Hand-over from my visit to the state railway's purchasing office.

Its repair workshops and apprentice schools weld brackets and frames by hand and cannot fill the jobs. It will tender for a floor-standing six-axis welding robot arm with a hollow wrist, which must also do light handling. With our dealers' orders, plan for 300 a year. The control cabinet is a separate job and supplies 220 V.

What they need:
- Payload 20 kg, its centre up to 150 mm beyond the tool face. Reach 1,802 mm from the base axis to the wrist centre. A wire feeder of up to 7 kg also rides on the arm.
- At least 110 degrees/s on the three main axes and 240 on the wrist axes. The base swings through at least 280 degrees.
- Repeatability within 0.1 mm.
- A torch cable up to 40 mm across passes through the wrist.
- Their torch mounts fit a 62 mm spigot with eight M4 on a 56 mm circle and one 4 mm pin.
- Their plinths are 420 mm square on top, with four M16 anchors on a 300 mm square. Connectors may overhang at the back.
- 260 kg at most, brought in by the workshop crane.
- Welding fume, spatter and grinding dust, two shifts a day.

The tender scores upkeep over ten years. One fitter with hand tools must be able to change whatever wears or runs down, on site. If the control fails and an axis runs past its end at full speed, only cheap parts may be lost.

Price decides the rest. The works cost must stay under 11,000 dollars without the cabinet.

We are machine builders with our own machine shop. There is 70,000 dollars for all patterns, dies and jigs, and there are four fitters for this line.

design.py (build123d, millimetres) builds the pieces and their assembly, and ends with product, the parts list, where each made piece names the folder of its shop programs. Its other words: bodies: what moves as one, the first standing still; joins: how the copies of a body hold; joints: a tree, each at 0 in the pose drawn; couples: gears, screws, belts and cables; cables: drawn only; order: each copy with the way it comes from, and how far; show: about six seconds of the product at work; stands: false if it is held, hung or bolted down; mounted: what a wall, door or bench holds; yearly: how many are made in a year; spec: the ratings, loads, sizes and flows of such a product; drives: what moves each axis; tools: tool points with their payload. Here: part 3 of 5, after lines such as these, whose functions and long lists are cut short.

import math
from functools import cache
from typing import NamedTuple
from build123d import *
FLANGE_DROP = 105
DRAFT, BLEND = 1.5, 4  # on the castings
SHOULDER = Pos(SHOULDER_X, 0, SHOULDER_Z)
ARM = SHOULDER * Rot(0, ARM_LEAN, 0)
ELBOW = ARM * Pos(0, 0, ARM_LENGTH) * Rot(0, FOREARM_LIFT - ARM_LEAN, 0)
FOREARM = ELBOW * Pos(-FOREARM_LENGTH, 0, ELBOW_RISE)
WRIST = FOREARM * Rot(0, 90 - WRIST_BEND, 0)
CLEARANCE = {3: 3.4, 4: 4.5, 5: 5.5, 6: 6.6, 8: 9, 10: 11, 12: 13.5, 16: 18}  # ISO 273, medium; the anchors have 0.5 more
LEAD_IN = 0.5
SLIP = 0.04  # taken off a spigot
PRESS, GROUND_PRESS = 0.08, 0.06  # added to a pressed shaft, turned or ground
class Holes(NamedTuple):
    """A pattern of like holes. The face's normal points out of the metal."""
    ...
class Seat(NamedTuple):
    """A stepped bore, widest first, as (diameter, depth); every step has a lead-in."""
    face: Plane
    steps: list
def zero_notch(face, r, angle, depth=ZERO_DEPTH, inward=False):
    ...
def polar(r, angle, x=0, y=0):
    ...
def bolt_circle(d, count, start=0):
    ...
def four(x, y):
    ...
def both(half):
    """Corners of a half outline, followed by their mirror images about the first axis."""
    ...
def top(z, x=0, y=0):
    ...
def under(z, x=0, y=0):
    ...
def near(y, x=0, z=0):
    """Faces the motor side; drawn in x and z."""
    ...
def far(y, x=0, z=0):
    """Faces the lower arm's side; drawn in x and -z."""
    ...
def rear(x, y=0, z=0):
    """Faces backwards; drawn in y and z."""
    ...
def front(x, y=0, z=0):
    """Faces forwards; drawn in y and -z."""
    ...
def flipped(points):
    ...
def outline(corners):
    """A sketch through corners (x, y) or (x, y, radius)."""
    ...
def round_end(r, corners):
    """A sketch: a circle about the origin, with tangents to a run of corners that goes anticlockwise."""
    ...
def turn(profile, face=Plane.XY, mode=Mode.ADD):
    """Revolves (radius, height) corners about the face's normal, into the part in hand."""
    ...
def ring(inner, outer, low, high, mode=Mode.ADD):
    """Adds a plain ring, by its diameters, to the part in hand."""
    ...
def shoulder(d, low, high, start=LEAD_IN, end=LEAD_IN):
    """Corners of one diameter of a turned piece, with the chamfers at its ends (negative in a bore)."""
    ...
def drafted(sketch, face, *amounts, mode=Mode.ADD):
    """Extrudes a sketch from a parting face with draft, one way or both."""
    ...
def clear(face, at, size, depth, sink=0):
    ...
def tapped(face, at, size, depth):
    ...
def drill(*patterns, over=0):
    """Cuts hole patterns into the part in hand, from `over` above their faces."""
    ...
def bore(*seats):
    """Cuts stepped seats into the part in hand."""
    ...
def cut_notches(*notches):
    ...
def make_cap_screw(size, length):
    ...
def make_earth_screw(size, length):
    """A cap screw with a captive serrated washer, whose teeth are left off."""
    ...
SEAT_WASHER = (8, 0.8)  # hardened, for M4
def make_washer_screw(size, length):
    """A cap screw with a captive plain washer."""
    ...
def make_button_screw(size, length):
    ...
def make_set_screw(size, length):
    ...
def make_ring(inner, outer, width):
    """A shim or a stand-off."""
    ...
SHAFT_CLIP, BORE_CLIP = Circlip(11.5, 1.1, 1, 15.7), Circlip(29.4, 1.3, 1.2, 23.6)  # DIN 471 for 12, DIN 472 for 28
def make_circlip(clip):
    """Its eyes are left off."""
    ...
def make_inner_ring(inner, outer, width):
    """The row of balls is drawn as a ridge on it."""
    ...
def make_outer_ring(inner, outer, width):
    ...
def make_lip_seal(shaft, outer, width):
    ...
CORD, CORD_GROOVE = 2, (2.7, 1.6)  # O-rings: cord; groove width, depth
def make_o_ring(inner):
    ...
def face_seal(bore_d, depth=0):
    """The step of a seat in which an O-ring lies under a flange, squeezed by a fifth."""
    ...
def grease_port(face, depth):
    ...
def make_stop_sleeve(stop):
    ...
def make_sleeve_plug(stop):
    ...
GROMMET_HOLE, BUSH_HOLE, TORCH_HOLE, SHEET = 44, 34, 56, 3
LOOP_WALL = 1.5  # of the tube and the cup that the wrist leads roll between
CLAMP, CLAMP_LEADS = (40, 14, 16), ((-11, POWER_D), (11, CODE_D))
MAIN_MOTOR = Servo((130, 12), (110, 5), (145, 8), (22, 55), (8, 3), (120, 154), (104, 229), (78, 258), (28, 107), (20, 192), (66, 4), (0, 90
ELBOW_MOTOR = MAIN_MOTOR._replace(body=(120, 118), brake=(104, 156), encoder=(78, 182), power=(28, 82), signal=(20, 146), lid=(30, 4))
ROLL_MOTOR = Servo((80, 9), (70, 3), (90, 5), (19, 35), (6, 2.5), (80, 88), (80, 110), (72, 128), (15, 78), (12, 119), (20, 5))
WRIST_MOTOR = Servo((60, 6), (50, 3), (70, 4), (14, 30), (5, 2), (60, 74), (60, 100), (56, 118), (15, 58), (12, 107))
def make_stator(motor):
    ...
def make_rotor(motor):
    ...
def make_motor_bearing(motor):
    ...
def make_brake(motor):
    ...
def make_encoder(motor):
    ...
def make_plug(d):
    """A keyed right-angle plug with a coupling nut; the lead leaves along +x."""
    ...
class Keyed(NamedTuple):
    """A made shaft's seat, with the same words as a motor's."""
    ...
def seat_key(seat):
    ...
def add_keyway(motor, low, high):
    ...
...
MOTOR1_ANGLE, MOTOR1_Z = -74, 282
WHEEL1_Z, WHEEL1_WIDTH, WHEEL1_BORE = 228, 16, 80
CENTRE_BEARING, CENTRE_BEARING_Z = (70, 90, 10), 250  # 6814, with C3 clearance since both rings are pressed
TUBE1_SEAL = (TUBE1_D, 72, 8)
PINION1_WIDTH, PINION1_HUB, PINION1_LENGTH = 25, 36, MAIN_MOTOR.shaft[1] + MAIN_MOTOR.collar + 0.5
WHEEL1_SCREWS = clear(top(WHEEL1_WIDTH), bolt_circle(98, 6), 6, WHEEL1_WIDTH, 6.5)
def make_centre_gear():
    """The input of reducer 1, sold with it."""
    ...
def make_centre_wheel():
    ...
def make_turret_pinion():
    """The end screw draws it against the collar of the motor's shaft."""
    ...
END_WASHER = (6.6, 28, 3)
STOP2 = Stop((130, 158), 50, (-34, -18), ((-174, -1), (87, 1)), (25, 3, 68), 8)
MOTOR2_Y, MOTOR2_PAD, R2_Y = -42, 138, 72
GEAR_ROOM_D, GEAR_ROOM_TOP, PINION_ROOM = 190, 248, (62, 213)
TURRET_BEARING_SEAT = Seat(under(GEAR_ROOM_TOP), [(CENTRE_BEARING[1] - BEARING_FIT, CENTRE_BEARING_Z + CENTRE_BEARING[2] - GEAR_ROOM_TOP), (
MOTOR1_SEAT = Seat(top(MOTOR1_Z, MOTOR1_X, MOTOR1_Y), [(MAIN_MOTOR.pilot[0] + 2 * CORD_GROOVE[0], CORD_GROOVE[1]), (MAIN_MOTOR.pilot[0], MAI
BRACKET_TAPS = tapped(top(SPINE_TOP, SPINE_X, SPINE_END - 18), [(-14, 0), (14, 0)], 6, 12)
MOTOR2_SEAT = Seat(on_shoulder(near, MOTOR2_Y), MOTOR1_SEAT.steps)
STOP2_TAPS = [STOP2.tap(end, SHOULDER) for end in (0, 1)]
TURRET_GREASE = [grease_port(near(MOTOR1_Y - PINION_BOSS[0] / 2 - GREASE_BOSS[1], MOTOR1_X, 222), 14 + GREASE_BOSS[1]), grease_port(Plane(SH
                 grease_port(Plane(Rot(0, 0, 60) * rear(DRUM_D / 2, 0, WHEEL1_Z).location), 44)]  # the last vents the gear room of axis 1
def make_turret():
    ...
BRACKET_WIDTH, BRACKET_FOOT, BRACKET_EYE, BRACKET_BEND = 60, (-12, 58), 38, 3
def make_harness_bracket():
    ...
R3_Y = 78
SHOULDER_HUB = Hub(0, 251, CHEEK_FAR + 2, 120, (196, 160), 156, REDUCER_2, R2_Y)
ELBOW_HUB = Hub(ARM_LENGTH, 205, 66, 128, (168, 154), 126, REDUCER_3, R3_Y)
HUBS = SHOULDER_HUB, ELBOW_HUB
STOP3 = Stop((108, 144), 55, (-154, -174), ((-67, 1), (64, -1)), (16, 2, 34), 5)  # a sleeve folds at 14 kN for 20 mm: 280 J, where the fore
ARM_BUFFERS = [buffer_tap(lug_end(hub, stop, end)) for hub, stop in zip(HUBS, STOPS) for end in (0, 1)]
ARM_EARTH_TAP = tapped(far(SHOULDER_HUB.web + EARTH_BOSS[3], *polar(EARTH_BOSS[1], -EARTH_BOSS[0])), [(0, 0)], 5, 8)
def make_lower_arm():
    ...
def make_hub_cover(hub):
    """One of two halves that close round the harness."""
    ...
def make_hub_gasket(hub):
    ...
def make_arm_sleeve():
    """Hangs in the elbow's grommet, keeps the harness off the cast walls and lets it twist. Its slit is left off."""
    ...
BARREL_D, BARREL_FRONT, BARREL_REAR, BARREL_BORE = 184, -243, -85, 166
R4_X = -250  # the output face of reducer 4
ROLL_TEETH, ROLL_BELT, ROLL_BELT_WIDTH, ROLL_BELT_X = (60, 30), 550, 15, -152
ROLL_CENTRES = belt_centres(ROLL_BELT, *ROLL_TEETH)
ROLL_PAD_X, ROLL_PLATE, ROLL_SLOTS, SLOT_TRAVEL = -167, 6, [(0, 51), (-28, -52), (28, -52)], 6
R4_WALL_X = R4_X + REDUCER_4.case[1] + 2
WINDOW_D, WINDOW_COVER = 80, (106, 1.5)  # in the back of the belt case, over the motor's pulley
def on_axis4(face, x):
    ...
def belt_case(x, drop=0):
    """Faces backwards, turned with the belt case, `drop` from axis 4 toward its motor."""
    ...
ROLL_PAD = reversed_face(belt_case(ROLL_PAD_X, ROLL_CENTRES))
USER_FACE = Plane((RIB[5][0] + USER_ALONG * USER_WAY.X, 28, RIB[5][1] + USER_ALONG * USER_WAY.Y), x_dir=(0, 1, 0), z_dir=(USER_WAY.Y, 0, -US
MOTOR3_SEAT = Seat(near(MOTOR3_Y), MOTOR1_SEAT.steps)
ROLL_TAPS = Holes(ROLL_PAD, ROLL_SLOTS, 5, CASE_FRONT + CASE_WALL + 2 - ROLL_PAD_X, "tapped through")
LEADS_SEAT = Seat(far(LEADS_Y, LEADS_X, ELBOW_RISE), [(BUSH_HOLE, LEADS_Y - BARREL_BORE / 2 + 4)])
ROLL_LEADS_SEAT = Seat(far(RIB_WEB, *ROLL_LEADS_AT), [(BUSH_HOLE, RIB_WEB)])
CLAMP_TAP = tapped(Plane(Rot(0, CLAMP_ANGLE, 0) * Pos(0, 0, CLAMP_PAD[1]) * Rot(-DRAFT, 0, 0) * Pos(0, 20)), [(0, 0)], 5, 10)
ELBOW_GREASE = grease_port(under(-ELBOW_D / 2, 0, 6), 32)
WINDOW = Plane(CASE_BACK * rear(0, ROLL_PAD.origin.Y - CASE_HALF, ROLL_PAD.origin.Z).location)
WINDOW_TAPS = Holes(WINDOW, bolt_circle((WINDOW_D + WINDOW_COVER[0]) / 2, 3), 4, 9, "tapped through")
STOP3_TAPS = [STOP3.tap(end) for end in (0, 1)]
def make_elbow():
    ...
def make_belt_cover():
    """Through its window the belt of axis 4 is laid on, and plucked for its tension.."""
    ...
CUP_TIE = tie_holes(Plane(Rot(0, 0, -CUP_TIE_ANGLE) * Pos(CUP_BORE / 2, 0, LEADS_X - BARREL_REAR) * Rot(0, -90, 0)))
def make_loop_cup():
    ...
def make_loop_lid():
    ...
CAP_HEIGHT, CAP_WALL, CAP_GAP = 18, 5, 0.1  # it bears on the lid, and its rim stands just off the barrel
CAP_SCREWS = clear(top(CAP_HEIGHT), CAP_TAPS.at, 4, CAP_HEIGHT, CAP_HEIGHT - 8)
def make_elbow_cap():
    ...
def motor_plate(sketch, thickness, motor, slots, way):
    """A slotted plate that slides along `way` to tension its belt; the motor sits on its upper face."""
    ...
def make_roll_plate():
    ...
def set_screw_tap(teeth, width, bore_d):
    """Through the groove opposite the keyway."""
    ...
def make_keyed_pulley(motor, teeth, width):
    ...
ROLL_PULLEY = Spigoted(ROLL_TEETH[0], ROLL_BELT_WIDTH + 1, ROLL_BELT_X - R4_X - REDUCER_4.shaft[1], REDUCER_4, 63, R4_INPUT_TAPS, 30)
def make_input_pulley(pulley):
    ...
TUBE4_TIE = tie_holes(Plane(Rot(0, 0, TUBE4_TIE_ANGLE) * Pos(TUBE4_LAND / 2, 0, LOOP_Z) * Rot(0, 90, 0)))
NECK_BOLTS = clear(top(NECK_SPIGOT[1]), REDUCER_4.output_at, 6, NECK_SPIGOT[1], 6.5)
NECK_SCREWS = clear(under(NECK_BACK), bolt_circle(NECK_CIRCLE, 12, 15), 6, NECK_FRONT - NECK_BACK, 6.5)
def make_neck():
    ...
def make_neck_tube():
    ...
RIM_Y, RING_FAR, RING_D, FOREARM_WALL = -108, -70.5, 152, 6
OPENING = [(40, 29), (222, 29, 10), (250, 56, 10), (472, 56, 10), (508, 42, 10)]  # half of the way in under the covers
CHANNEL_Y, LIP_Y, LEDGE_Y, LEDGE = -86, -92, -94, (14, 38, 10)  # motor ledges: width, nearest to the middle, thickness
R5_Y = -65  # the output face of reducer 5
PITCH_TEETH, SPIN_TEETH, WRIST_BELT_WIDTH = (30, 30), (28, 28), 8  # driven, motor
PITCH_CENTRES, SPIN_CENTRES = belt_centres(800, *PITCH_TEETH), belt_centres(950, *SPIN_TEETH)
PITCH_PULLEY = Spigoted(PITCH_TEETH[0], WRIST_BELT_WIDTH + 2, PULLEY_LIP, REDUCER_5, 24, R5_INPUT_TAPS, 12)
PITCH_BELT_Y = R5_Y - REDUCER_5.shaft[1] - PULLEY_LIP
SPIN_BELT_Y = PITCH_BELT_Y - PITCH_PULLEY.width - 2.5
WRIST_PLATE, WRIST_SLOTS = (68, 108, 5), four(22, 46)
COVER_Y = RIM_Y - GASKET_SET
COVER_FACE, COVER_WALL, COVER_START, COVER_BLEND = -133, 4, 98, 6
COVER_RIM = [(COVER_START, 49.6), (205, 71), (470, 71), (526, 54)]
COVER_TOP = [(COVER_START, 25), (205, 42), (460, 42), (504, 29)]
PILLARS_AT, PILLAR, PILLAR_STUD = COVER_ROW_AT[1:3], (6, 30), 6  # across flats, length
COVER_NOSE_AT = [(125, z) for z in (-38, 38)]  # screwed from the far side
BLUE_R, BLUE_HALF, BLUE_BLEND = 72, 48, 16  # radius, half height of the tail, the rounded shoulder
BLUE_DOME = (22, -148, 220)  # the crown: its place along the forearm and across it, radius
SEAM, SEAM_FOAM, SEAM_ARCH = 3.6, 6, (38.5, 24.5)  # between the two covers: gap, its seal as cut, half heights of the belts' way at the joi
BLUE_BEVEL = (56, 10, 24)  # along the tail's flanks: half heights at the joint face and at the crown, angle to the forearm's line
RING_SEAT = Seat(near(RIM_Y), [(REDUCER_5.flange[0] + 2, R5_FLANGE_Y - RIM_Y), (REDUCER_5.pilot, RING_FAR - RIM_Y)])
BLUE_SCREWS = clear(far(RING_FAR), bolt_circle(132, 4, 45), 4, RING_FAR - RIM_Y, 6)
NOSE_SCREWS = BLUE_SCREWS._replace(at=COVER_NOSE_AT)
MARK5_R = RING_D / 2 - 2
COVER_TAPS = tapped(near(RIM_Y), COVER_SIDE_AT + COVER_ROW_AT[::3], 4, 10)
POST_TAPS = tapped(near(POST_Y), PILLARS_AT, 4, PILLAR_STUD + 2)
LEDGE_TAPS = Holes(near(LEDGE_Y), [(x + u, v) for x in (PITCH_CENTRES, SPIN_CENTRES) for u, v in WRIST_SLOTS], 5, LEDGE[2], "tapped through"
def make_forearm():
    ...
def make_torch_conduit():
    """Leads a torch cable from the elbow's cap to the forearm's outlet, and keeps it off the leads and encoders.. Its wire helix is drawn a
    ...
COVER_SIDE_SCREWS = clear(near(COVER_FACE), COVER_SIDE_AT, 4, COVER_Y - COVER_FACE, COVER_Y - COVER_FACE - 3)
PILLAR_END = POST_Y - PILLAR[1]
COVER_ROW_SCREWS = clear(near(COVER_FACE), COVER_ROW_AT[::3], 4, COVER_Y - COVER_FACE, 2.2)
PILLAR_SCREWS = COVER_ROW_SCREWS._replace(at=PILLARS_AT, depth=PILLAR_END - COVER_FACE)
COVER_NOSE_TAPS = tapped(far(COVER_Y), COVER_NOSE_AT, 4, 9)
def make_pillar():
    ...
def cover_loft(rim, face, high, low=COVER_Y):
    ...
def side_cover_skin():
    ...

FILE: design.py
def side_cover_room(stock=0):
    inset = lambda rows, by: [(x - 5 * (k == 0) - by * (k == len(rows) - 1), z - by) for k, (x, z) in enumerate(rows)]
    with BuildPart() as room:
        add(cover_loft(inset(COVER_RIM, 12), inset(COVER_TOP, 1.5), COVER_FACE + COVER_WALL))
        for x, z in COVER_ROW_SCREWS.at:
            turn([(0, COVER_FACE), (5.5, COVER_FACE), (4.5, COVER_Y), (0, COVER_Y)], far(0, x, z), Mode.SUBTRACT)
        for x, z in PILLARS_AT:
            turn([(0, COVER_FACE), (5.5, COVER_FACE), (5, PILLAR_END + stock), (0, PILLAR_END + stock)], far(0, x, z), Mode.SUBTRACT)
        for x, z in COVER_NOSE_AT:
            turn([(0, COVER_FACE), (7.5, COVER_FACE), (6.5, COVER_Y), (0, COVER_Y)], far(0, x, z), Mode.SUBTRACT)
    return room.part


def make_side_cover():
    with BuildPart() as cover:
        add(side_cover_skin())
        add(side_cover_room(), mode=Mode.SUBTRACT)
        drill(COVER_SIDE_SCREWS, COVER_ROW_SCREWS, PILLAR_SCREWS, COVER_NOSE_TAPS)
    return cover.part


BLUE_TAPS, BLUE_BOSS = tapped(far(COVER_Y), BLUE_SCREWS.at, 4, 9), 13
BLUE_TAIL = COVER_START - SEAM


def blue_outline(r, half, tail=BLUE_TAIL):
    return round_end(r, [(tail, -half), (tail, half)])


def seam_outline(low, high, roof):
    """A sketch across the covers' ends, by its half heights at the joint face and at the roof."""
    return outline(both([(COVER_Y, low), (roof, high)]))


def blue_dome(wall=0):
    x, crown, r = BLUE_DOME
    with BuildPart() as dome:
        with Locations((x, crown + r, 0)):
            Sphere(r - wall)
    return dome.part


def wrist_cover_skin():
    deep = COVER_Y - BLUE_DOME[1] + 1
    with BuildPart() as skin:
        drafted(blue_outline(BLUE_R, BLUE_HALF), near(COVER_Y), deep)
        add(blue_dome(), mode=Mode.INTERSECT)
        fillet(skin.faces().filter_by(GeomType.SPHERE).edges().sort_by(Axis.X)[:-1], BLUE_BLEND)
        wide, narrow, angle = BLUE_BEVEL
        wedge = lambda y, half: near(y) * outline(both([(x, half + (COVER_START - x) * math.tan(math.radians(angle))) for x in (-RING_D, COVER_START)]))
        loft([wedge(COVER_Y, wide), wedge(COVER_Y - deep, narrow)], mode=Mode.INTERSECT)
    return skin.part


def wrist_cover_room():
    with BuildPart() as room:
        loft([near(y) * blue_outline(r, half, BLUE_TAIL - COVER_WALL - 1) for y, r, half in ((COVER_Y, 67, 40), (-120, 66, 38), (BLUE_DOME[1], 50, 9))], ruled=True)
        add(blue_dome(COVER_WALL + 0.5), mode=Mode.INTERSECT)
        extrude(rear(BLUE_TAIL) * seam_outline(*SEAM_ARCH, COVER_FACE + COVER_WALL), 2 * COVER_WALL, both=True)
        with BuildSketch(near(BLUE_DOME[1])):
            for x, z in BLUE_TAPS.at:  # each boss runs out into the wall
                SlotCenterPoint((1.1 * x, 1.1 * z), (x, z), BLUE_BOSS)
        extrude(amount=BLUE_DOME[1] - COVER_Y, taper=DRAFT, mode=Mode.SUBTRACT)
    return room.part


def make_wrist_cover():
    with BuildPart() as cover:
        add(wrist_cover_skin())
        add(wrist_cover_room(), mode=Mode.SUBTRACT)
        drill(BLUE_TAPS)
    return cover.part


def make_cover_seal():
    """Squeezed by two fifths between the ends of the two covers."""
    with BuildPart() as seal:
        extrude(seam_outline(BLUE_HALF, COVER_TOP[0][1], COVER_FACE), SEAM_FOAM)
        extrude(seam_outline(*SEAM_ARCH, COVER_FACE + COVER_WALL), SEAM_FOAM, mode=Mode.SUBTRACT)
    return seal.part


def make_cover_gasket():
    with BuildPart() as gasket:
        with BuildSketch():
            add(round_end(BLUE_R, [*flipped(COVER_RIM[:1]), *COVER_RIM[:1]]))
            add(outline(both(COVER_RIM)))
            add(outline(both(OPENING)), mode=Mode.SUBTRACT)
            Circle(RING_SEAT.steps[0][0] / 2 + LEAD_IN, mode=Mode.SUBTRACT)
            with Locations(*COVER_TAPS.at, *BLUE_TAPS.at, *COVER_NOSE_AT):
                Circle(CLEARANCE[4] / 2, mode=Mode.SUBTRACT)
        extrude(amount=GASKET)
    return gasket.part


WRIST_PLATE_TAPS = Holes(top(WRIST_PLATE[2]), WRIST_MOTOR.bolts, 4, WRIST_PLATE[2], "tapped through")


def wrist_plate_blank():
    return motor_plate(outline([(x, y, 5) for x, y in four(WRIST_PLATE[0] / 2, WRIST_PLATE[1] / 2)]), WRIST_PLATE[2], WRIST_MOTOR, WRIST_SLOTS, 0)


def make_wrist_plate():
    with BuildPart() as plate:
        add(wrist_plate_blank())
        drill(WRIST_PLATE_TAPS)
    return plate.part


# ---------------------------------------------------------------- the drive of axis 6
# At 375 degrees a second the mitre gears run at 4.5 m/s and the spur gears at 5.9 m/s.
GEAR6_MODULE, PINION6_TEETH, WHEEL6_TEETH, GEAR6_WIDTH = 1, 26, 60, 8
APEX_Y = -GEAR6_MODULE * (PINION6_TEETH + WHEEL6_TEETH) / 2  # where the mitre gears' axes meet
MITRE_MODULE, MITRE_TEETH, MITRE_BORE, MITRE_HUB, MITRE_BACK, MITRE_FRONT = 1, 20, 8, 16, 21, 7.5
# Keyway and press fit lie in the hub alone, so the rim under the teeth is whole and unstrained: 2.3 thick at the toe.
MITRE_SEAT, MITRE_PRESS, MITRE_RELIEF = 12.5, 0.01, 0.03
MITRE_KEY = Keyed((MITRE_BORE, 8), (2, 0.8), (MITRE_SEAT + MITRE_BACK) / 2)
MITRE_SHIM = (8.1, 14, 0.5)  # DIN 988, chosen to set the mesh
MITRE_SHOULDER = MITRE_BACK + MITRE_SHIM[2]
# The pinion shaft runs through the apex, with a bearing on each side of its mitre gear; heights are along it from the apex, downward.
PINION_BEARING, PINION_BEARING_AT = (12, 24, 6), 30.5  # 6901; it takes the thrust
TAIL_BEARING, TAIL_BEARING_AT = (6, 15, 5), -22  # 696; it floats
MITRE_SPACER = (8.1, 15, PINION_BEARING_AT - MITRE_SHOULDER)
GEAR6_ROOM_TOP = -PINION_BEARING_AT - PINION_BEARING[2]
PINION6_Z, PINION6_WIDTH = 2.5 - GEAR6_ROOM_TOP, 7
RETAINER, RETAINER_AT = (20, 28, 1.5), [polar(41, angle, 0, -APEX_Y) for angle in (-118, -62)]  # bore, outside, thickness; its screws, from the pinion's axis
R6_Z = -88  # the output face of reducer 6
WHEEL6_Z, WHEEL6_BORE, WHEEL6_SPIGOT = R6_Z + REDUCER_6.shaft[1], 51, 8
CROSS_D = CROSS_BEARING[0] + 0.01  # m5
CROSS_JOURNALS = [APEX_Y - R5_Y + z for z in CROSS_BEARING_AT]  # along the cross shaft from the apex; its collar thrusts on the first bearing
CROSS_GROOVES = CROSS_JOURNALS[0] + CROSS_BEARING[2], CROSS_JOURNALS[1] - SHAFT_CLIP.width
CROSS_END = APEX_Y - SPIN_BELT_Y + PITCH_PULLEY.width + PULLEY_LIP
SPIN_SPACER = (12.1, 17, R5_Y - CROSS_BEARING_AT[1] - CROSS_BEARING[2] - SPIN_BELT_Y)
SPIN_KEY = Keyed((CROSS_D + 0.02, 8), (4, 1.5), CROSS_END - (PITCH_PULLEY.width + PULLEY_LIP) / 2)


@cache
def make_mitre_gear():
    """The apex is the origin and the hub lies toward +z."""
    m, pitch = MITRE_MODULE, MITRE_MODULE * MITRE_TEETH / 2
    side, toe, heel = math.sqrt(0.5), MITRE_FRONT - 1.5, 2 * pitch - MITRE_HUB / 2
    flank = [((pitch + side * rise * m) / (pitch - side * rise * m), math.degrees(thick * m / (pitch + side * rise * m))) for rise, thick in ((-1.25, 0.9), (0, 0.7), (1, 0.28))]
    section = lambda z: top(z) * outline([polar(slope * z, 360 * k / MITRE_TEETH + way * half) for k in range(MITRE_TEETH) for way in (-1, 1) for slope, half in flank[::-way]])
    with BuildPart() as gear:
        loft([section(toe), section(heel)], ruled=True)
        turn([(0, MITRE_FRONT), (MITRE_FRONT - 0.5, MITRE_FRONT), (MITRE_FRONT + 1, toe), (2 * pitch - toe, toe), (MITRE_HUB / 2, heel), (0, heel)], mode=Mode.INTERSECT)
        ring(0, MITRE_HUB, heel - 0.5, MITRE_BACK)
        ring(0, MITRE_BORE, 0, MITRE_BACK, Mode.SUBTRACT)
        add_keyway(MITRE_KEY, MITRE_SEAT, MITRE_BACK)
    return gear.part


def mitre_seats(end):
    return [(MITRE_BORE - MITRE_RELIEF, MITRE_FRONT, MITRE_SEAT), (MITRE_BORE + MITRE_PRESS, MITRE_SEAT, end)]


CROSS_SEATS = [*mitre_seats(MITRE_SHOULDER), (CROSS_SEAL[0], MITRE_SHOULDER, CROSS_JOURNALS[0]), (CROSS_D, CROSS_JOURNALS[0], CROSS_END)]


def cross_shaft_profile():
    nose, mitre, collar, journal = CROSS_SEATS
    return [*shoulder(*nose, end=0), *shoulder(*mitre, 0, 0), *shoulder(*collar, end=0), *shoulder(*journal, 0)]


def make_cross_shaft():
    with BuildPart() as shaft:
        turn([(0, MITRE_FRONT), *cross_shaft_profile(), (0, CROSS_END)])
        for z in CROSS_GROOVES:
            ring(SHAFT_CLIP.groove, CROSS_D + 1, z, z + SHAFT_CLIP.width, Mode.SUBTRACT)
        add([seat.place * seat_key(seat) for seat in (MITRE_KEY, SPIN_KEY)], mode=Mode.SUBTRACT)
    return shaft.part


PINION_SEATS = [(TAIL_BEARING[0], TAIL_BEARING_AT, TAIL_BEARING_AT + TAIL_BEARING[2]), *mitre_seats(PINION_BEARING_AT + 0.5), (PINION_BEARING[0], PINION_BEARING_AT + 0.5, -GEAR6_ROOM_TOP)]


def pinion_stem_profile():
    tail, nose, mitre, journal = PINION_SEATS
    return [*shoulder(*tail, end=0), *shoulder(MITRE_BORE - 0.5, tail[2], nose[1] - 0.5, 0, 0), *shoulder(*nose, 0, 0), *shoulder(*mitre, 0, 0), *shoulder(*journal, end=0),
            *shoulder(MITRE_SPACER[1], journal[2], PINION6_Z, 0, 0)]


def make_pinion_shaft():
    with BuildPart() as shaft:
        turn([(0, TAIL_BEARING_AT), *pinion_stem_profile(), (0, PINION6_Z)])
        extrude(top(PINION6_Z) * gear_outline(GEAR6_MODULE, PINION6_TEETH), PINION6_WIDTH)
        add(MITRE_KEY.place * seat_key(MITRE_KEY), mode=Mode.SUBTRACT)
    return shaft.part


def make_bearing_retainer():
    """Holds the outer ring of the pinion's bearing against its shoulder."""
    inner, outer, thick = RETAINER
    with BuildPart() as retainer:
        with BuildSketch():
            Circle(outer / 2)
            for x, y in flipped(RETAINER_AT):
                SlotCenterPoint((x / 2, y / 2), (x, y), 9)
            Circle(inner / 2, mode=Mode.SUBTRACT)
            with Locations(*flipped(RETAINER_AT)):
                Circle(CLEARANCE[3] / 2, mode=Mode.SUBTRACT)
        extrude(amount=thick)
    return retainer.part


def make_ring_gear():
    with BuildPart() as gear:
        extrude(gear_outline(GEAR6_MODULE, WHEEL6_TEETH), GEAR6_WIDTH)
        turn([(0, -WHEEL6_SPIGOT), *shoulder(REDUCER_6.bore + GROUND_PRESS, -WHEEL6_SPIGOT, 0, end=0), (0, 0)])
        ring(0, WHEEL6_BORE, -WHEEL6_SPIGOT, GEAR6_WIDTH, Mode.SUBTRACT)
    return gear.part


# ---------------------------------------------------------------- wrist: axis 5 is the y axis, the flange points to -z
DISC_D, DISC_FACE, DISC_BACK = RING_D, -68, -46
GEAR_BOSS, MITRE_ROOM = (62, -26), (32, -30.5)  # diameter, end
WRIST_D, WRIST_BACK = 136, -24
WRIST_MOUTH = R6_Z + REDUCER_6.flange[1] + 0.1
END_RING_FACE, END_RING_BORE = -96, 93.5
FLANGE_D, FLANGE_FACE, FLANGE_SPIGOT, FLANGE_BORE = 92, -101, 62, 50
TOOL_CIRCLE = 56  # the torch mount of hollow-wrist welders: eight M4 and a pin
TUBE6_BORE, TUBE6_COLLAR, TUBE6_SEAL = 46, 53, (FLANGE_BORE, 58, 4)
FLANGE_O_RING, DISC_O_RING = 58, 58  # inside the screws of outputs 6 and 5
TUBE6_FLOOR = R6_Z - CORD_GROOVE[1]

WRIST_SEAT = Seat(under(WRIST_MOUTH), [(REDUCER_6.flange[0] + 1, R6_Z + REDUCER_6.flange[2] - WRIST_MOUTH), (REDUCER_6.pilot, GEAR6_ROOM_TOP - WRIST_MOUTH),
                                       (TUBE6_SEAL[1], GEAR6_ROOM_TOP + TUBE6_SEAL[2] - WRIST_MOUTH), (FLANGE_BORE + 1, WRIST_BACK + 1 - WRIST_MOUTH)])
PINION_SEAT = Seat(under(GEAR6_ROOM_TOP, 0, APEX_Y), [(PINION_BEARING[1], PINION_BEARING[2])])
PINION_HOLE = Holes(under(-PINION_BEARING_AT, 0, APEX_Y), [(0, 0)], 22, PINION_BEARING_AT - 10)  # the mitre gear passes it on its shaft
TAIL_SEAT = Holes(under(MITRE_ROOM[0] / 2 - 2, 0, APEX_Y), [(0, 0)], TAIL_BEARING[1], 10, "reamed")
RETAINER_TAPS = tapped(PINION_SEAT.face, flipped(RETAINER_AT), 3, 6)
WRIST_TAPS = tapped(under(R6_Z + REDUCER_6.flange[2]), REDUCER_6.case_at, REDUCER_6.case_bolts[3], 10)
WRIST_GREASE = [*(grease_port(face(side * (GEAR_BOSS[0] / 2 + 0.5), -37), 17) for face, side in ((rear, 1), (front, -1))),  # inlet and outlet of the mitre gears' room, and of the spur gears'
                *(grease_port(Plane(Rot(0, 0, angle) * rear(WRIST_D / 2 - 1.5, 0, -43).location), 9) for angle in (0, 120))]
DISC_SEAT = Seat(near(DISC_FACE), [(REDUCER_5.output, R5_Y - DISC_FACE), face_seal(DISC_O_RING, R5_Y - DISC_FACE), (MITRE_ROOM[0], MITRE_ROOM[1] - DISC_FACE)])
# 13 of the output's 16 screws, at 5000 N each: the face stays shut to 520 N m and grips to 350 N m. The other three would stand in the spur gears' room.
DISC_SCREWS = Holes(far(DISC_BACK), [p for p in REDUCER_5.output_at if p[1] < 30], CLEARANCE[4], DISC_BACK - R5_Y, sink=(SEAT_WASHER[0] + 0.5, 4))
KEY_WAYS = [(x, -v) for x, v in DISC_SCREWS.at if v > 20]  # the lowest two go in along grooves in the wrist's back
KEY_WAY, KEY_WAY_FLOOR = (-8, 72, 10), -31  # from and to across the wrist, width
DISC_WINDOWS = Holes(near(DISC_FACE), BLUE_SCREWS.at[:2], 8.5, DISC_BACK - DISC_FACE)  # with axis 5 at 0 and at 90 either way they reach the wrist cover's screws
DISC_PIN = Holes(near(R5_Y), REDUCER_5.pin_at, REDUCER_5.pin[1], 5, "reamed")
DISC_MARK = zero_notch(DISC_SEAT.face, MARK5_R, 180)
END_RING_SCREWS = clear(under(END_RING_FACE), REDUCER_6.case_at, REDUCER_6.case_bolts[3], WRIST_MOUTH - 0.1 - END_RING_FACE, 3.5)
MARK6_R, MARK6_FLOOR = 46.5, -92
END_RING_MARK = zero_notch(under(END_RING_FACE), MARK6_R, 0, MARK6_FLOOR - END_RING_FACE, inward=True)
FLANGE_MARK = zero_notch(under(FLANGE_FACE), MARK6_R, 0, MARK6_FLOOR - FLANGE_FACE)
FLANGE_SCREWS = clear(under(FLANGE_FACE), REDUCER_6.output_at, 4, R6_Z - FLANGE_FACE, 5)
FLANGE_PIN = Holes(top(R6_Z), REDUCER_6.pin_at, REDUCER_6.pin[1], 5, "reamed")
TOOL_TAPS = tapped(under(-FLANGE_DROP), bolt_circle(TOOL_CIRCLE, 8, 22.5), 4, 8)
TOOL_PIN = Holes(under(-FLANGE_DROP), [(TOOL_CIRCLE / 2, 0)], 4, 6, "reamed")


@cache
def wrist_skin(stock=0):
    r = WRIST_D / 2
    with BuildPart() as skin:
        turn([(0, DISC_FACE - stock), (DISC_D / 2, DISC_FACE - stock), (DISC_D / 2, DISC_BACK - 1.5, 5), (GEAR_BOSS[0] / 2 + 1, DISC_BACK, 2), (GEAR_BOSS[0] / 2, GEAR_BOSS[1] - 0.8, 4), (0, GEAR_BOSS[1])], far(0))
        turn([(0, WRIST_MOUTH - stock), (r - 0.2, WRIST_MOUTH - stock), (r - 0.2, -60, 60), (r - 4, WRIST_BACK - 1.5, 10), (0, WRIST_BACK)])
    return skin.part


def make_wrist_body():
    with BuildPart() as wrist:
        add(wrist_skin())
        bore(WRIST_SEAT, PINION_SEAT, DISC_SEAT)
        drill(PINION_HOLE, TAIL_SEAT, RETAINER_TAPS, WRIST_TAPS, DISC_WINDOWS, DISC_PIN)
        start, end, wide = KEY_WAY
        with BuildSketch(top(KEY_WAY_FLOOR)):
            with Locations(*((x, (start + end) / 2) for x, _ in KEY_WAYS)):
                SlotCenterToCenter(end - start, wide, rotation=90)
        extrude(amount=WRIST_BACK - KEY_WAY_FLOOR, mode=Mode.SUBTRACT)
        drill(DISC_SCREWS, over=start - DISC_BACK)
        drill(*WRIST_GREASE, over=1)
        cut_notches(DISC_MARK)
    return wrist.part


def end_ring_profile():
    return [*shoulder(END_RING_BORE, WRIST_MOUTH - 0.1, END_RING_FACE, -LEAD_IN, -LEAD_IN), *shoulder(WRIST_D - 0.4, END_RING_FACE, WRIST_MOUTH - 0.1, 3)]


def make_end_ring():
    with BuildPart() as end:
        turn(end_ring_profile())
        drill(END_RING_SCREWS)
        cut_notches(END_RING_MARK)
    return end.part


def flange_profile():
    return [*shoulder(FLANGE_BORE, TUBE6_FLOOR, -FLANGE_DROP, -LEAD_IN, -LEAD_IN), *shoulder(FLANGE_SPIGOT, -FLANGE_DROP, FLANGE_FACE, end=0), *shoulder(FLANGE_D, FLANGE_FACE, R6_Z + 2.5, 1, 0),
            *shoulder(REDUCER_6.output, R6_Z + 2.5, R6_Z, -LEAD_IN, 0), *shoulder(face_seal(FLANGE_O_RING)[0], R6_Z, TUBE6_FLOOR, 0, 0)]


def make_tool_flange():
    with BuildPart() as flange:
        turn(flange_profile())
        drill(FLANGE_SCREWS, FLANGE_PIN, TOOL_TAPS, TOOL_PIN)
        cut_notches(FLANGE_MARK)
    return flange.part


def tube6_profile():
    low, high = TUBE6_FLOOR - 10, KEY_WAY_FLOOR
    return [*shoulder(TUBE6_BORE, high, low, -LEAD_IN, -LEAD_IN), *shoulder(FLANGE_BORE + GROUND_PRESS, low, TUBE6_FLOOR, LEAD_IN, 0), *shoulder(TUBE6_COLLAR, TUBE6_FLOOR, TUBE6_FLOOR + 2, 0, 0), *shoulder(FLANGE_BORE, TUBE6_FLOOR + 2, high, 0)]


def make_wrist_tube():
    with BuildPart() as tube:
        turn(tube6_profile())
    return tube.part


# ---------------------------------------------------------------- where everything sits
def at(frame, face):
    return frame * face.location


def on_shaft(rotor, distance, width=0):
    """A motor's pulley has its flange on the side where the driven one has none: toward the motor, or beyond the teeth's width."""
    return rotor * Pos(0, 0, -distance - width) * Rot(0 if width else 180, 0, 0)


def inside(frame, places):
    return [frame * place for place in places]


FLOOR = Location()
PANEL = PLATE_FACE.location
HANS = [at(PANEL, top(PLATE_SHEET, han.x)) * Rot(0, 0, angle) for han, angle in zip(HAN_SIZES, (180, 0))]
HATCH_PLACE = at(PANEL, PLATE_HATCH_TAPS.face) * Pos(0, 0, GASKET_SET)
BOARD_PLACE = at(HATCH_PLACE, under(SHEET - STAND_OFF[2])) * Rot(0, 0, 90)
EARTHS = [at(PANEL, under(0, *EARTH_AT)) * Rot(0, 0, 90), BASE_EARTH_TAP.face.location, at(ARM, ARM_EARTH_TAP.face) * Rot(0, 0, -90)]
BRACKET = BRACKET_TAPS.face.location
BRACKET_RING = at(BRACKET, far(BRACKET_FOOT[1], 0, BRACKET_EYE))
HUB_BACKS = [at(ARM, hub.cover_taps.face) for hub in HUBS]
NECK = at(ELBOW, on_axis4(front, R4_X))
CUP = at(ELBOW, on_axis4(rear, BARREL_REAR))
CAP = CUP * Pos(0, 0, CAP_GAP)
TIES = [at(CUP, CUP_TIE.face), at(NECK, TUBE4_TIE.face)]
COUPLING, RIB_BUSH, LEAD_CLAMP = (at(ELBOW, face) for face in (LEADS_SEAT.face, ROLL_LEADS_SEAT.face, CLAMP_TAP.face))
USER_SOCKETS = [at(PANEL, top(PLATE_SHEET, *USER_AT)), at(ELBOW, USER_FACE)]

UNITS = REDUCER_1, REDUCER_2, REDUCER_3, REDUCER_4, REDUCER_5, REDUCER_6
CASES = [top(R1_Z).location, at(SHOULDER, near(R2_Y)), at(ELBOW, near(R3_Y)), at(ELBOW, on_axis4(rear, R4_X)), at(FOREARM, near(R5_Y)), at(WRIST, top(R6_Z))]
OUTPUTS = [CASES[0], *(at(ARM, near(hub.output, 0, hub.z)) for hub in HUBS), CASES[3], at(WRIST, near(R5_Y)), CASES[5]]

SERVOS = MAIN_MOTOR, MAIN_MOTOR, ELBOW_MOTOR, ROLL_MOTOR, WRIST_MOTOR, WRIST_MOTOR
WRIST_PLATES = [at(FOREARM, far(LEDGE_Y - WRIST_PLATE[2], x)) * Rot(0, 0, angle) for x, angle in ((PITCH_CENTRES, 0), (SPIN_CENTRES, 180))]
MOTORS = [MOTOR1_SEAT.face.location, MOTOR2_SEAT.face.location, at(ELBOW, MOTOR3_SEAT.face), at(ELBOW, ROLL_PAD) * Pos(0, 0, ROLL_PLATE) * Rot(0, 0, -90), *(p * Pos(0, 0, WRIST_PLATE[2]) * Rot(0, 0, -90) for p in WRIST_PLATES)]
MESH1 = Rot(0, 0, MOTOR1_ANGLE)
ROTORS = [MOTORS[0] * MESH1, *MOTORS[1:]]
PLUG_TURNS = (180, 180), (-25, -35), (0, 0), (-90, -135), (0, 0), (180, 180)
PLUGS = [[at(frame, socket) * Rot(0, 0, angle) for socket, angle in zip(servo.sockets, angles)] for frame, servo, angles in zip(MOTORS, SERVOS, PLUG_TURNS)]

PINION1 = ROTORS[0] * Pos(0, 0, MAIN_MOTOR.collar - PINION1_LENGTH)
ROLL_WHEEL = at(ELBOW, on_axis4(rear, ROLL_BELT_X))
PITCH_WHEEL = at(FOREARM, near(PITCH_BELT_Y))
MOTOR_WHEELS = (ROLL_MOTOR, ROLL_TEETH[1], ROLL_PULLEY.width), (WRIST_MOTOR, PITCH_TEETH[1], PITCH_PULLEY.width), (WRIST_MOTOR, SPIN_TEETH[1], PITCH_PULLEY.width)
SPIN_PULLEY = SPIN_KEY, SPIN_TEETH[0], PITCH_PULLEY.width
MOTOR_PULLEYS = [on_shaft(ROTORS[3], ROLL_BELT_X - ROLL_PAD_X + ROLL_PLATE, ROLL_PULLEY.width), on_shaft(ROTORS[4], LEDGE_Y - PITCH_BELT_Y, PITCH_PULLEY.width), on_shaft(ROTORS[5], LEDGE_Y - SPIN_BELT_Y)]
CROSS = at(WRIST, near(APEX_Y)) * Rot(0, 0, 90 + 180 / MITRE_TEETH)
SPIN_WHEEL = CROSS * Pos(0, 0, CROSS_END - PULLEY_LIP) * Rot(180, 0, 0)
PINION6 = at(WRIST, under(0, 0, APEX_Y)) * Rot(0, 0, 90)
CROSS_BEARINGS = [CASES[4] * Pos(0, 0, z) for z in CROSS_BEARING_AT]
PINION_BEARING_PLACE, TAIL_BEARING_PLACE = (PINION6 * Pos(0, 0, z) for z in (PINION_BEARING_AT, TAIL_BEARING_AT))
GREASE_PLUGS = [*(port.heads()[0] for port in TURRET_GREASE), *(ARM * place for hub in HUBS for place in hub.grease.heads()), ELBOW * ELBOW_GREASE.heads()[0], *BASE_GREASE.heads(), *(WRIST * port.heads()[0] for port in WRIST_GREASE)]
BUFFERS = [at(ARM, tap.face) for tap in ARM_BUFFERS]
SHOULDER_STOPS, ELBOW_STOPS = [tap.face.location for tap in STOP2_TAPS], [at(ELBOW, tap.face) for tap in STOP3_TAPS]
BELT_COVER = at(ELBOW, WINDOW)


def latch_places(k):
    wide, _, high = HAN_SIZES[k].body
    return [HANS[k] * Rot(0, 0, angle) * Pos(wide / 2, 0, high + 4) * Rot(0, 90, 0) for angle in (0, 180)]


def halves(back):
    return [back * Pos(0, 0, GASKET_SET) * Rot(0, 0, angle) for angle in (0, 180)]


def raised(places, height):
    return [place * Pos(0, 0, height) for place in places]


def motor_bearings(k):
    wide = SERVOS[k].bearing[2]
    return [MOTORS[k] * Pos(0, 0, z) for z in (2, SERVOS[k].body[1] - wide - 2)]


def main_bearings(k):
    return [CASES[k] * Pos(0, 0, z) for z in UNITS[k].bearing_heights]


def input_bearings(k):
    return [CASES[k] * Pos(0, 0, z) for z in UNITS[k].input_heights]


def o_ring_bore(k):
    return math.floor(UNITS[k].o_ring[0])


def o_ring_place(k):
    return CASES[k] * Pos(0, 0, UNITS[k].o_ring[1])


def under_flange(frame):
    return frame * Pos(0, 0, -CORD_GROOVE[1] / 2)


def dowel_place(k):
    return OUTPUTS[k] * Pos(*UNITS[k].pin_at[0], -UNITS[k].pin[1]) * Rot(0, 0, UNITS[k].pin[0])


def on_face(frame, face, points):
    return [at(frame, face) * Pos(u, v) for u, v in points]


def motor_heads(*axes):
    return [place for k in axes for place in on_face(MOTORS[k], top(SERVOS[k].flange[1]), SERVOS[k].bolts)]


def case_heads(k):
    return on_face(CASES[k], under(UNITS[k].flange[1]), flipped(UNITS[k].case_at))


def set_on(frame, tap, shaft, length):
    """A set screw whose tip bears on a shaft about the frame's z axis."""
    return at(frame, tap.face) * Pos(0, 0, shaft / 2 + length - math.hypot(tap.face.origin.X, tap.face.origin.Y))


def set_in_pulley(frame, seat, teeth, width):
    return set_on(frame, set_screw_tap(teeth, width, seat.shaft[0]), seat.shaft[0] - 0.02, 6)


class Screws(NamedTuple):
    standard: str
    size: int
    length: int
    places: list
    bodies: tuple  # that share the places evenly


def cap(size, length, places, *bodies):
    return Screws("ISO4762", size, length, places, bodies)


def button(size, length, places, *bodies):
    return Screws("ISO7380", size, length, places, bodies)


def grub(size, length, places, *bodies):
    return Screws("ISO4026", size, length, places, bodies)

# Screws in reducers, motors and gears are class 12.9. On aluminium they are tightened to 9 N m (M6), 2.7 N m (M4) and 1.1 N m (M3): 180 MPa under the head at most.
# The wrist screws, on their washers, get 4 N m: 145 MPa.
# All but the covers' and the earth screws go in with medium thread locker.
SCREWS = {
    "Pan screw": button(5, 10, BASE_PAN_TAPS.places(PAN_SHEET), "base"),
    "Panel screw": cap(5, 14, inside(PANEL, PLATE_HOLES.heads()), "base"),
    "Connector screw": cap(4, 8, inside(PANEL, PLATE_HAN_TAPS.places(4)), "base"),
    "Hatch screw": button(4, 8, on_face(HATCH_PLACE, top(SHEET), HATCH_SCREWS), "base"),
    "Board screw": button(3, 8, on_face(BOARD_PLACE, top(BOARD[2]), BOARD_HOLES), "base"),
    "Earth screw": Screws("earth", 5, 8, raised(EARTHS, 1), ("base", "base", "lower arm")),
    "Stop pin screw": grub(6, 12, STOP1_TAP.places(12 - (STOP1_BOSS[0] - STOP1_D + SLIP) / 2), "base"),
    "Shoulder stop screw": cap(STOP2.screw, 16, raised(SHOULDER_STOPS, STOP2.floor), "turret"),
    "Elbow stop screw": cap(STOP3.screw, 10, raised(ELBOW_STOPS, STOP3.floor), "elbow"),
    "Carrier bolt 1": cap(12, 40, BASE_BOLTS.heads(), "base"),
    "Case bolt 1": cap(10, 40, case_heads(0), "turret"),
    "Wheel screw": cap(6, 20, inside(MESH1 * Pos(0, 0, WHEEL1_Z), WHEEL1_SCREWS.heads()), "centre gear"),
    "Pinion screw": cap(6, 20, [at(PINION1, under(-END_WASHER[2]))], "rotor 1"),
    "Motor bolt": cap(8, 25, motor_heads(0, 1, 2), "turret", "turret", "elbow"),
    "Bracket screw": cap(6, 12, BRACKET_TAPS.places(SHEET), "turret"),
    "Case bolt 2": cap(10, 40, case_heads(1), "turret"),
    "Input gear screw": cap(6, 40, [at(ROTORS[k], under(-MAIN_MOTOR.shaft[1] - INPUT_GEAR_NOSE)) for k in (1, 2)], "rotor 2", "rotor 3"),
    "Carrier bolt 2": cap(10, 35, inside(ARM, SHOULDER_HUB.bolts.heads()), "lower arm"),
    "Carrier bolt 3": cap(8, 30, inside(ARM, ELBOW_HUB.bolts.heads()), "lower arm"),
    "Hub cover screw": button(5, 12, [ARM * place for hub in HUBS for place in hub.cover_taps.places(GASKET_SET + SHEET)], "lower arm"),
    "Case bolt 3": cap(8, 40, case_heads(2), "elbow"),
    "Case bolt 4": cap(6, 30, on_face(ELBOW, on_axis4(rear, R4_WALL_X), REDUCER_4.case_at), "elbow"),
    "Roll motor screw": cap(5, 14, motor_heads(3), "elbow"),
    "Roll plate screw": cap(5, 16, inside(ELBOW, ROLL_TAPS.places(ROLL_PLATE)), "elbow"),
    "Roll pulley screw": cap(3, ROLL_PULLEY.screw, inside(ROLL_WHEEL, ROLL_PULLEY.screws.heads()), "roll input"),
    "Pulley set screw": grub(4, 6, [set_in_pulley(frame, *wheel) for frame, wheel in zip(MOTOR_PULLEYS, MOTOR_WHEELS)], "rotor 4", "rotor 5", "rotor 6"),
    "Belt cover screw": button(4, 8, inside(ELBOW, WINDOW_TAPS.places(WINDOW_COVER[1])), "elbow"),
    "Clamp screw": cap(5, 25, [LEAD_CLAMP * Pos(0, 0, CLAMP[2])], "elbow"),
    "Cap screw": cap(4, 16, inside(CAP, CAP_SCREWS.heads()), "elbow"),
    "Neck bolt": cap(6, 20, inside(NECK, NECK_BOLTS.heads()), "forearm"),
    "Forearm bolt": cap(6, 20, inside(NECK, NECK_SCREWS.heads()), "forearm"),
    "Wrist motor screw": cap(4, 10, motor_heads(4, 5), "forearm", "forearm"),
    "Wrist plate screw": cap(5, 14, inside(FOREARM, LEDGE_TAPS.places(WRIST_PLATE[2])), "forearm"),
    "Case screw 5": cap(4, 25, on_face(CASES[4], top(REDUCER_5.flange[2]), REDUCER_5.case_at), "forearm"),
    "Pitch pulley screw": cap(3, PITCH_PULLEY.screw, inside(PITCH_WHEEL, PITCH_PULLEY.screws.heads()), "pitch input"),
    "Spin pulley set screw": grub(4, 6, [set_in_pulley(SPIN_WHEEL, *SPIN_PULLEY)], "cross shaft"),
    "Retainer screw": cap(3, 6, inside(WRIST, RETAINER_TAPS.places(RETAINER[2])), "wrist"),
    "Cover screw": cap(4, 12, inside(FOREARM, COVER_SIDE_SCREWS.heads()), "forearm"),
    "Cover row screw": button(4, 30, inside(FOREARM, COVER_ROW_SCREWS.heads()), "forearm"),
    "Pillar screw": button(4, 8, inside(FOREARM, PILLAR_SCREWS.heads()), "forearm"),
    "Cover nose screw": cap(4, 40, inside(FOREARM, NOSE_SCREWS.heads()), "forearm"),
    "Wrist cover screw": cap(4, 40, inside(FOREARM, BLUE_SCREWS.heads()), "forearm"),
    "Wrist screw": Screws("washer", 4, 25, inside(WRIST, DISC_SCREWS.heads()), ("wrist",)),
    "End ring screw": cap(3, 25, inside(WRIST, END_RING_SCREWS.heads()), "wrist"),
    "Flange screw": cap(4, 16, inside(WRIST, FLANGE_SCREWS.heads()), "flange"),
}


def screws(name):
    kind = SCREWS[name]
    shape = {"ISO4762": make_cap_screw, "ISO7380": make_button_screw, "ISO4026": make_set_screw, "earth": make_earth_screw, "washer": make_washer_screw}[kind.standard](kind.size, kind.length)
    return [(place, shape) for place in kind.places]


if __name__ == "__main__":
    latch, user_socket, wrist_plate = make_latch(), make_user_socket(), make_wrist_plate()
    assembly = Compound(children=[
        FLOOR * make_base(),  # Base-1
        Pos(0, 0, FOOT_RELIEF - PAN_SHEET) * make_base_pan(),  # Base pan-1
        Pos(STOP1_X, 0) * make_stop_pin(),  # Stop pin-1
        FLOOR * make_base_tube(),  # Base tube-1
        PANEL * Pos(0, 0, -GASKET_SET) * make_plate_gasket(),  # Panel gasket-1
        PANEL * make_connector_plate(),  # Connector panel-1
        HANS[0] * make_connector(POWER_HAN),  # Connector-1
        HANS[0] * make_hood(POWER_HAN),  # Connector hood-1
        *[place * latch for place in latch_places(0)],  # Connector latch
        HANS[1] * make_connector(SIGNAL_HAN),  # Signal connector-1
        HANS[1] * make_hood(SIGNAL_HAN),  # Signal connector hood-1
        *[place * latch for place in latch_places(1)],  # Signal connector latch
        *[place * user_socket for place in USER_SOCKETS],  # User socket
        *[place * make_earth_lug() for place in EARTHS],  # Earth lug
        at(PANEL, PLATE_HATCH_TAPS.face) * make_hatch_gasket(),  # Hatch gasket-1
        HATCH_PLACE * make_battery_hatch(),  # Battery hatch-1
        *[HATCH_PLACE * place * Rot(180, 0, 0) * make_ring(*STAND_OFF) for place in HATCH_BOARD_HOLES.places()],  # Stand-off
        BOARD_PLACE * make_battery_board(),  # Battery board-1
        FLOOR * make_turret(),  # Turret-1
        MESH1 * make_centre_gear(),  # Centre gear-1
        MESH1 * Pos(0, 0, WHEEL1_Z) * make_centre_wheel(),  # Centre wheel-1
        Pos(0, 0, CENTRE_BEARING_Z) * make_inner_ring(*CENTRE_BEARING),  # Centre bearing inner-1
        Pos(0, 0, CENTRE_BEARING_Z) * make_outer_ring(*CENTRE_BEARING),  # Centre bearing outer-1
        at(FLOOR, under(GEAR_ROOM_TOP + TURRET_BEARING_SEAT.steps[2][1])) * make_lip_seal(*TUBE1_SEAL),  # Turret seal-1
        PINION1 * make_turret_pinion(),  # Turret pinion-1
        PINION1 * Pos(0, 0, -END_WASHER[2]) * make_ring(*END_WASHER),  # End washer-1
        BRACKET * make_harness_bracket(),  # Harness bracket-1
        *[place * make_stop_sleeve(STOP2) for place in SHOULDER_STOPS],  # Shoulder stop
        *[place * make_sleeve_plug(STOP2) for place in raised(SHOULDER_STOPS, STOP2.sleeve[2])],  # Shoulder stop plug
        ARM * make_lower_arm(),  # Lower arm-1
        ARM * make_arm_sleeve(),  # Arm sleeve-1
        HUB_BACKS[0] * make_hub_gasket(SHOULDER_HUB),  # Shoulder gasket-1
        *[place * make_hub_cover(SHOULDER_HUB) for place in halves(HUB_BACKS[0])],  # Shoulder cover
        HUB_BACKS[1] * make_hub_gasket(ELBOW_HUB),  # Elbow gasket-1
        *[place * make_hub_cover(ELBOW_HUB) for place in halves(HUB_BACKS[1])],  # Elbow cover
        ELBOW * make_elbow(),  # Elbow housing-1
        CUP * make_loop_cup(),  # Loop cup-1
        CUP * Pos(0, 0, LOOP_WALL) * make_loop_lid(),  # Loop lid-1
        CAP * make_elbow_cap(),  # Elbow cap-1
        BELT_COVER * make_belt_cover(),  # Belt cover-1
        *[place * make_stop_sleeve(STOP3) for place in ELBOW_STOPS],  # Elbow stop
        *[place * make_sleeve_plug(STOP3) for place in raised(ELBOW_STOPS, STOP3.sleeve[2])],  # Elbow stop plug
        at(ELBOW, ROLL_PAD) * make_roll_plate(),  # Roll motor plate-1
        MOTOR_PULLEYS[0] * make_keyed_pulley(*MOTOR_WHEELS[0]),  # Roll motor pulley-1
        ROLL_WHEEL * make_input_pulley(ROLL_PULLEY),  # Roll pulley-1
        at(ELBOW, belt_case(ROLL_BELT_X + 0.5)) * Rot(0, 0, -90) * make_belt(*ROLL_TEETH, ROLL_CENTRES, ROLL_BELT_WIDTH),  # Roll belt-1
        NECK * make_neck(),  # Neck-1
        NECK * make_neck_tube(),  # Neck tube-1
        FOREARM * make_forearm(),  # Forearm-1
        FOREARM * make_torch_conduit(),  # Torch conduit-1
        at(FOREARM, near(RIM_Y)) * make_cover_gasket(),  # Cover gasket-1
        *[place * make_pillar() for place in inside(FOREARM, POST_TAPS.places())],  # Pillar
        FOREARM * make_side_cover(),  # Side cover-1
        FOREARM * make_wrist_cover(),  # Wrist cover-1
        at(FOREARM, rear(COVER_START + 1 - SEAM_FOAM)) * make_cover_seal(),  # Cover seal-1
        *[place * wrist_plate for place in WRIST_PLATES],  # Wrist motor plate
        MOTOR_PULLEYS[1] * make_keyed_pulley(*MOTOR_WHEELS[1]),  # Wrist motor pulley-1
        MOTOR_PULLEYS[2] * make_keyed_pulley(*MOTOR_WHEELS[2]),  # Spin motor pulley-1
        PITCH_WHEEL * make_input_pulley(PITCH_PULLEY),  # Pitch pulley-1
        at(FOREARM, near(PITCH_BELT_Y - 1)) * make_belt(*PITCH_TEETH, PITCH_CENTRES, WRIST_BELT_WIDTH),  # Pitch belt-1
        SPIN_WHEEL * make_keyed_pulley(*SPIN_PULLEY),  # Spin pulley-1
        CROSS * SPIN_KEY.place * seat_key(SPIN_KEY),  # Spin key-1
        CROSS_BEARINGS[1] * Pos(0, 0, CROSS_BEARING[2]) * make_ring(*SPIN_SPACER),  # Spin spacer-1
        at(FOREARM, near(SPIN_BELT_Y - 1)) * make_belt(*SPIN_TEETH, SPIN_CENTRES, WRIST_BELT_WIDTH),  # Spin belt-1
        CROSS * make_cross_shaft(),  # Cross shaft-1
        *[place * make_inner_ring(*CROSS_BEARING) for place in CROSS_BEARINGS],  # Cross bearing inner
        *[place * make_outer_ring(*CROSS_BEARING) for place in CROSS_BEARINGS],  # Cross bearing outer
        *[CROSS * Pos(0, 0, z) * make_circlip(SHAFT_CLIP) for z in (CROSS_GROOVES[0], CROSS_JOURNALS[1] - SHAFT_CLIP.thick)],  # Shaft circlip
        OUTPUTS[4] * Pos(0, 0, CROSS_BEARING_AT[0] - BORE_CLIP.thick) * make_circlip(BORE_CLIP),  # Bore circlip-1
        at(WRIST, far(R5_Y - CROSS_SEAL[2])) * make_lip_seal(*CROSS_SEAL),  # Cross seal-1
        *[place * make_mitre_gear() for place in (CROSS, PINION6)],  # Mitre gear
        *[place * MITRE_KEY.place * seat_key(MITRE_KEY) for place in (CROSS, PINION6)],  # Mitre key
        *[place * make_ring(*MITRE_SHIM) for place in raised((CROSS, PINION6), MITRE_BACK)],  # Mitre shim
        WRIST * make_wrist_body(),  # Wrist body-1
        PINION6 * make_pinion_shaft(),  # Pinion shaft-1
        PINION6 * Pos(0, 0, MITRE_SHOULDER) * make_ring(*MITRE_SPACER),  # Mitre spacer-1
        PINION_BEARING_PLACE * make_inner_ring(*PINION_BEARING),  # Pinion bearing inner-1
        PINION_BEARING_PLACE * make_outer_ring(*PINION_BEARING),  # Pinion bearing outer-1
        TAIL_BEARING_PLACE * make_inner_ring(*TAIL_BEARING),  # Tail bearing inner-1
        TAIL_BEARING_PLACE * make_outer_ring(*TAIL_BEARING),  # Tail bearing outer-1
        at(WRIST, PINION_SEAT.face) * make_bearing_retainer(),  # Bearing retainer-1
        WRIST * Pos(0, 0, WHEEL6_Z) * Rot(0, 0, 180 / WHEEL6_TEETH) * make_ring_gear(),  # Ring gear-1
        at(WRIST, under(GEAR6_ROOM_TOP + TUBE6_SEAL[2])) * make_lip_seal(*TUBE6_SEAL),  # Wrist seal-1
        WRIST * make_end_ring(),  # End ring-1
        WRIST * make_tool_flange(),  # Tool flange-1
        WRIST * make_wrist_tube(),  # Wrist tube-1
        MOTORS[0] * make_stator(MAIN_MOTOR),  # Main stator-1
        ROTORS[0] * make_rotor(MAIN_MOTOR),  # Main rotor-1
        MOTORS[0] * make_brake(MAIN_MOTOR),  # Main brake-1
        MOTORS[0] * make_encoder(MAIN_MOTOR),  # Main encoder-1
        *[place * make_motor_bearing(MAIN_MOTOR) for place in motor_bearings(0)],  # Main motor bearing
        MOTORS[1] * make_stator(MAIN_MOTOR),  # Shoulder stator-1
        ROTORS[1] * make_rotor(MAIN_MOTOR),  # Shoulder rotor-1
        MOTORS[1] * make_brake(MAIN_MOTOR),  # Shoulder brake-1
        MOTORS[1] * make_encoder(MAIN_MOTOR),  # Shoulder encoder-1
        *[place * make_motor_bearing(MAIN_MOTOR) for place in motor_bearings(1)],  # Shoulder motor bearing
        MOTORS[2] * make_stator(ELBOW_MOTOR),  # Elbow stator-1
        ROTORS[2] * make_rotor(ELBOW_MOTOR),  # Elbow rotor-1
        MOTORS[2] * make_brake(ELBOW_MOTOR),  # Elbow brake-1
        MOTORS[2] * make_encoder(ELBOW_MOTOR),  # Elbow encoder-1
        *[place * make_motor_bearing(ELBOW_MOTOR) for place in motor_bearings(2)],  # Elbow motor bearing
        MOTORS[3] * make_stator(ROLL_MOTOR),  # Roll stator-1
        ROTORS[3] * make_rotor(ROLL_MOTOR),  # Roll rotor-1
        MOTORS[3] * make_brake(ROLL_MOTOR),  # Roll brake-1
        MOTORS[3] * make_encoder(ROLL_MOTOR),  # Roll encoder-1
        *[place * make_motor_bearing(ROLL_MOTOR) for place in motor_bearings(3)],  # Roll motor bearing
        *[MOTORS[k] * make_stator(WRIST_MOTOR) for k in (4, 5)],  # Wrist stator
        *[ROTORS[k] * make_rotor(WRIST_MOTOR) for k in (4, 5)],  # Wrist rotor
        *[MOTORS[k] * make_brake(WRIST_MOTOR) for k in (4, 5)],  # Wrist brake
        *[MOTORS[k] * make_encoder(WRIST_MOTOR) for k in (4, 5)],  # Wrist encoder
        *[place * make_motor_bearing(WRIST_MOTOR) for k in (4, 5) for place in motor_bearings(k)],  # Wrist motor bearing
        *[power * make_plug(MAIN_MOTOR.power[0]) for power, _ in PLUGS[:3]],  # Power plug
        *[signal * make_plug(MAIN_MOTOR.signal[0]) for _, signal in PLUGS[:3]],  # Encoder plug
        *[power * make_plug(WRIST_MOTOR.power[0]) for power, _ in PLUGS[3:]],  # Small power plug
        *[signal * make_plug(WRIST_MOTOR.signal[0]) for _, signal in PLUGS[3:]],  # Small plug
        CASES[0] * make_reducer_case(REDUCER_1),  # Reducer 1 case-1
        OUTPUTS[0] * make_reducer_output(REDUCER_1),  # Reducer 1 output-1
        *[place * make_main_bearing(REDUCER_1) for place in main_bearings(0)],  # Reducer 1 bearing
        *[CASES[0] * place * make_cycloid_disc(REDUCER_1) for place in disc_places(REDUCER_1)],  # Reducer 1 disc
        o_ring_place(0) * make_o_ring(o_ring_bore(0)),  # O-ring 1-1
        CASES[1] * make_reducer_case(REDUCER_2),  # Reducer 2 case-1
        OUTPUTS[1] * make_reducer_output(REDUCER_2),  # Reducer 2 output-1
        *[place * make_main_bearing(REDUCER_2) for place in main_bearings(1)],  # Reducer 2 bearing
        *[CASES[1] * place * make_cycloid_disc(REDUCER_2) for place in disc_places(REDUCER_2)],  # Reducer 2 disc
        ROTORS[1] * make_input_gear(),  # Reducer 2 input-1
        o_ring_place(1) * make_o_ring(o_ring_bore(1)),  # O-ring 2-1
        CASES[2] * make_reducer_case(REDUCER_3),  # Reducer 3 case-1
        OUTPUTS[2] * make_reducer_output(REDUCER_3),  # Reducer 3 output-1
        *[place * make_main_bearing(REDUCER_3) for place in main_bearings(2)],  # Reducer 3 bearing
        *[CASES[2] * place * make_cycloid_disc(REDUCER_3) for place in disc_places(REDUCER_3)],  # Reducer 3 disc
        ROTORS[2] * make_input_gear(),  # Reducer 3 input-1
        o_ring_place(2) * make_o_ring(o_ring_bore(2)),  # O-ring 3-1
        CASES[3] * make_reducer_case(REDUCER_4),  # Reducer 4 case-1
        OUTPUTS[3] * make_reducer_output(REDUCER_4),  # Reducer 4 output-1
        *[place * make_main_bearing(REDUCER_4) for place in main_bearings(3)],  # Reducer 4 bearing
        CASES[3] * make_wave_generator(REDUCER_4),  # Reducer 4 input-1
        *[place * make_input_bearing(REDUCER_4) for place in input_bearings(3)],  # Reducer 4 input bearing
        o_ring_place(3) * make_o_ring(o_ring_bore(3)),  # O-ring 4-1
        CASES[4] * make_reducer_case(REDUCER_5),  # Reducer 5 case-1
        OUTPUTS[4] * make_reducer_output(REDUCER_5),  # Reducer 5 output-1
        *[place * make_main_bearing(REDUCER_5) for place in main_bearings(4)],  # Reducer 5 bearing
        CASES[4] * make_wave_generator(REDUCER_5),  # Reducer 5 input-1
        *[place * make_input_bearing(REDUCER_5) for place in input_bearings(4)],  # Reducer 5 input bearing
        o_ring_place(4) * make_o_ring(o_ring_bore(4)),  # O-ring 5-1
        CASES[5] * make_reducer_case(REDUCER_6),  # Reducer 6 case-1
        OUTPUTS[5] * make_reducer_output(REDUCER_6),  # Reducer 6 output-1
        *[place * make_main_bearing(REDUCER_6) for place in main_bearings(5)],  # Reducer 6 bearing
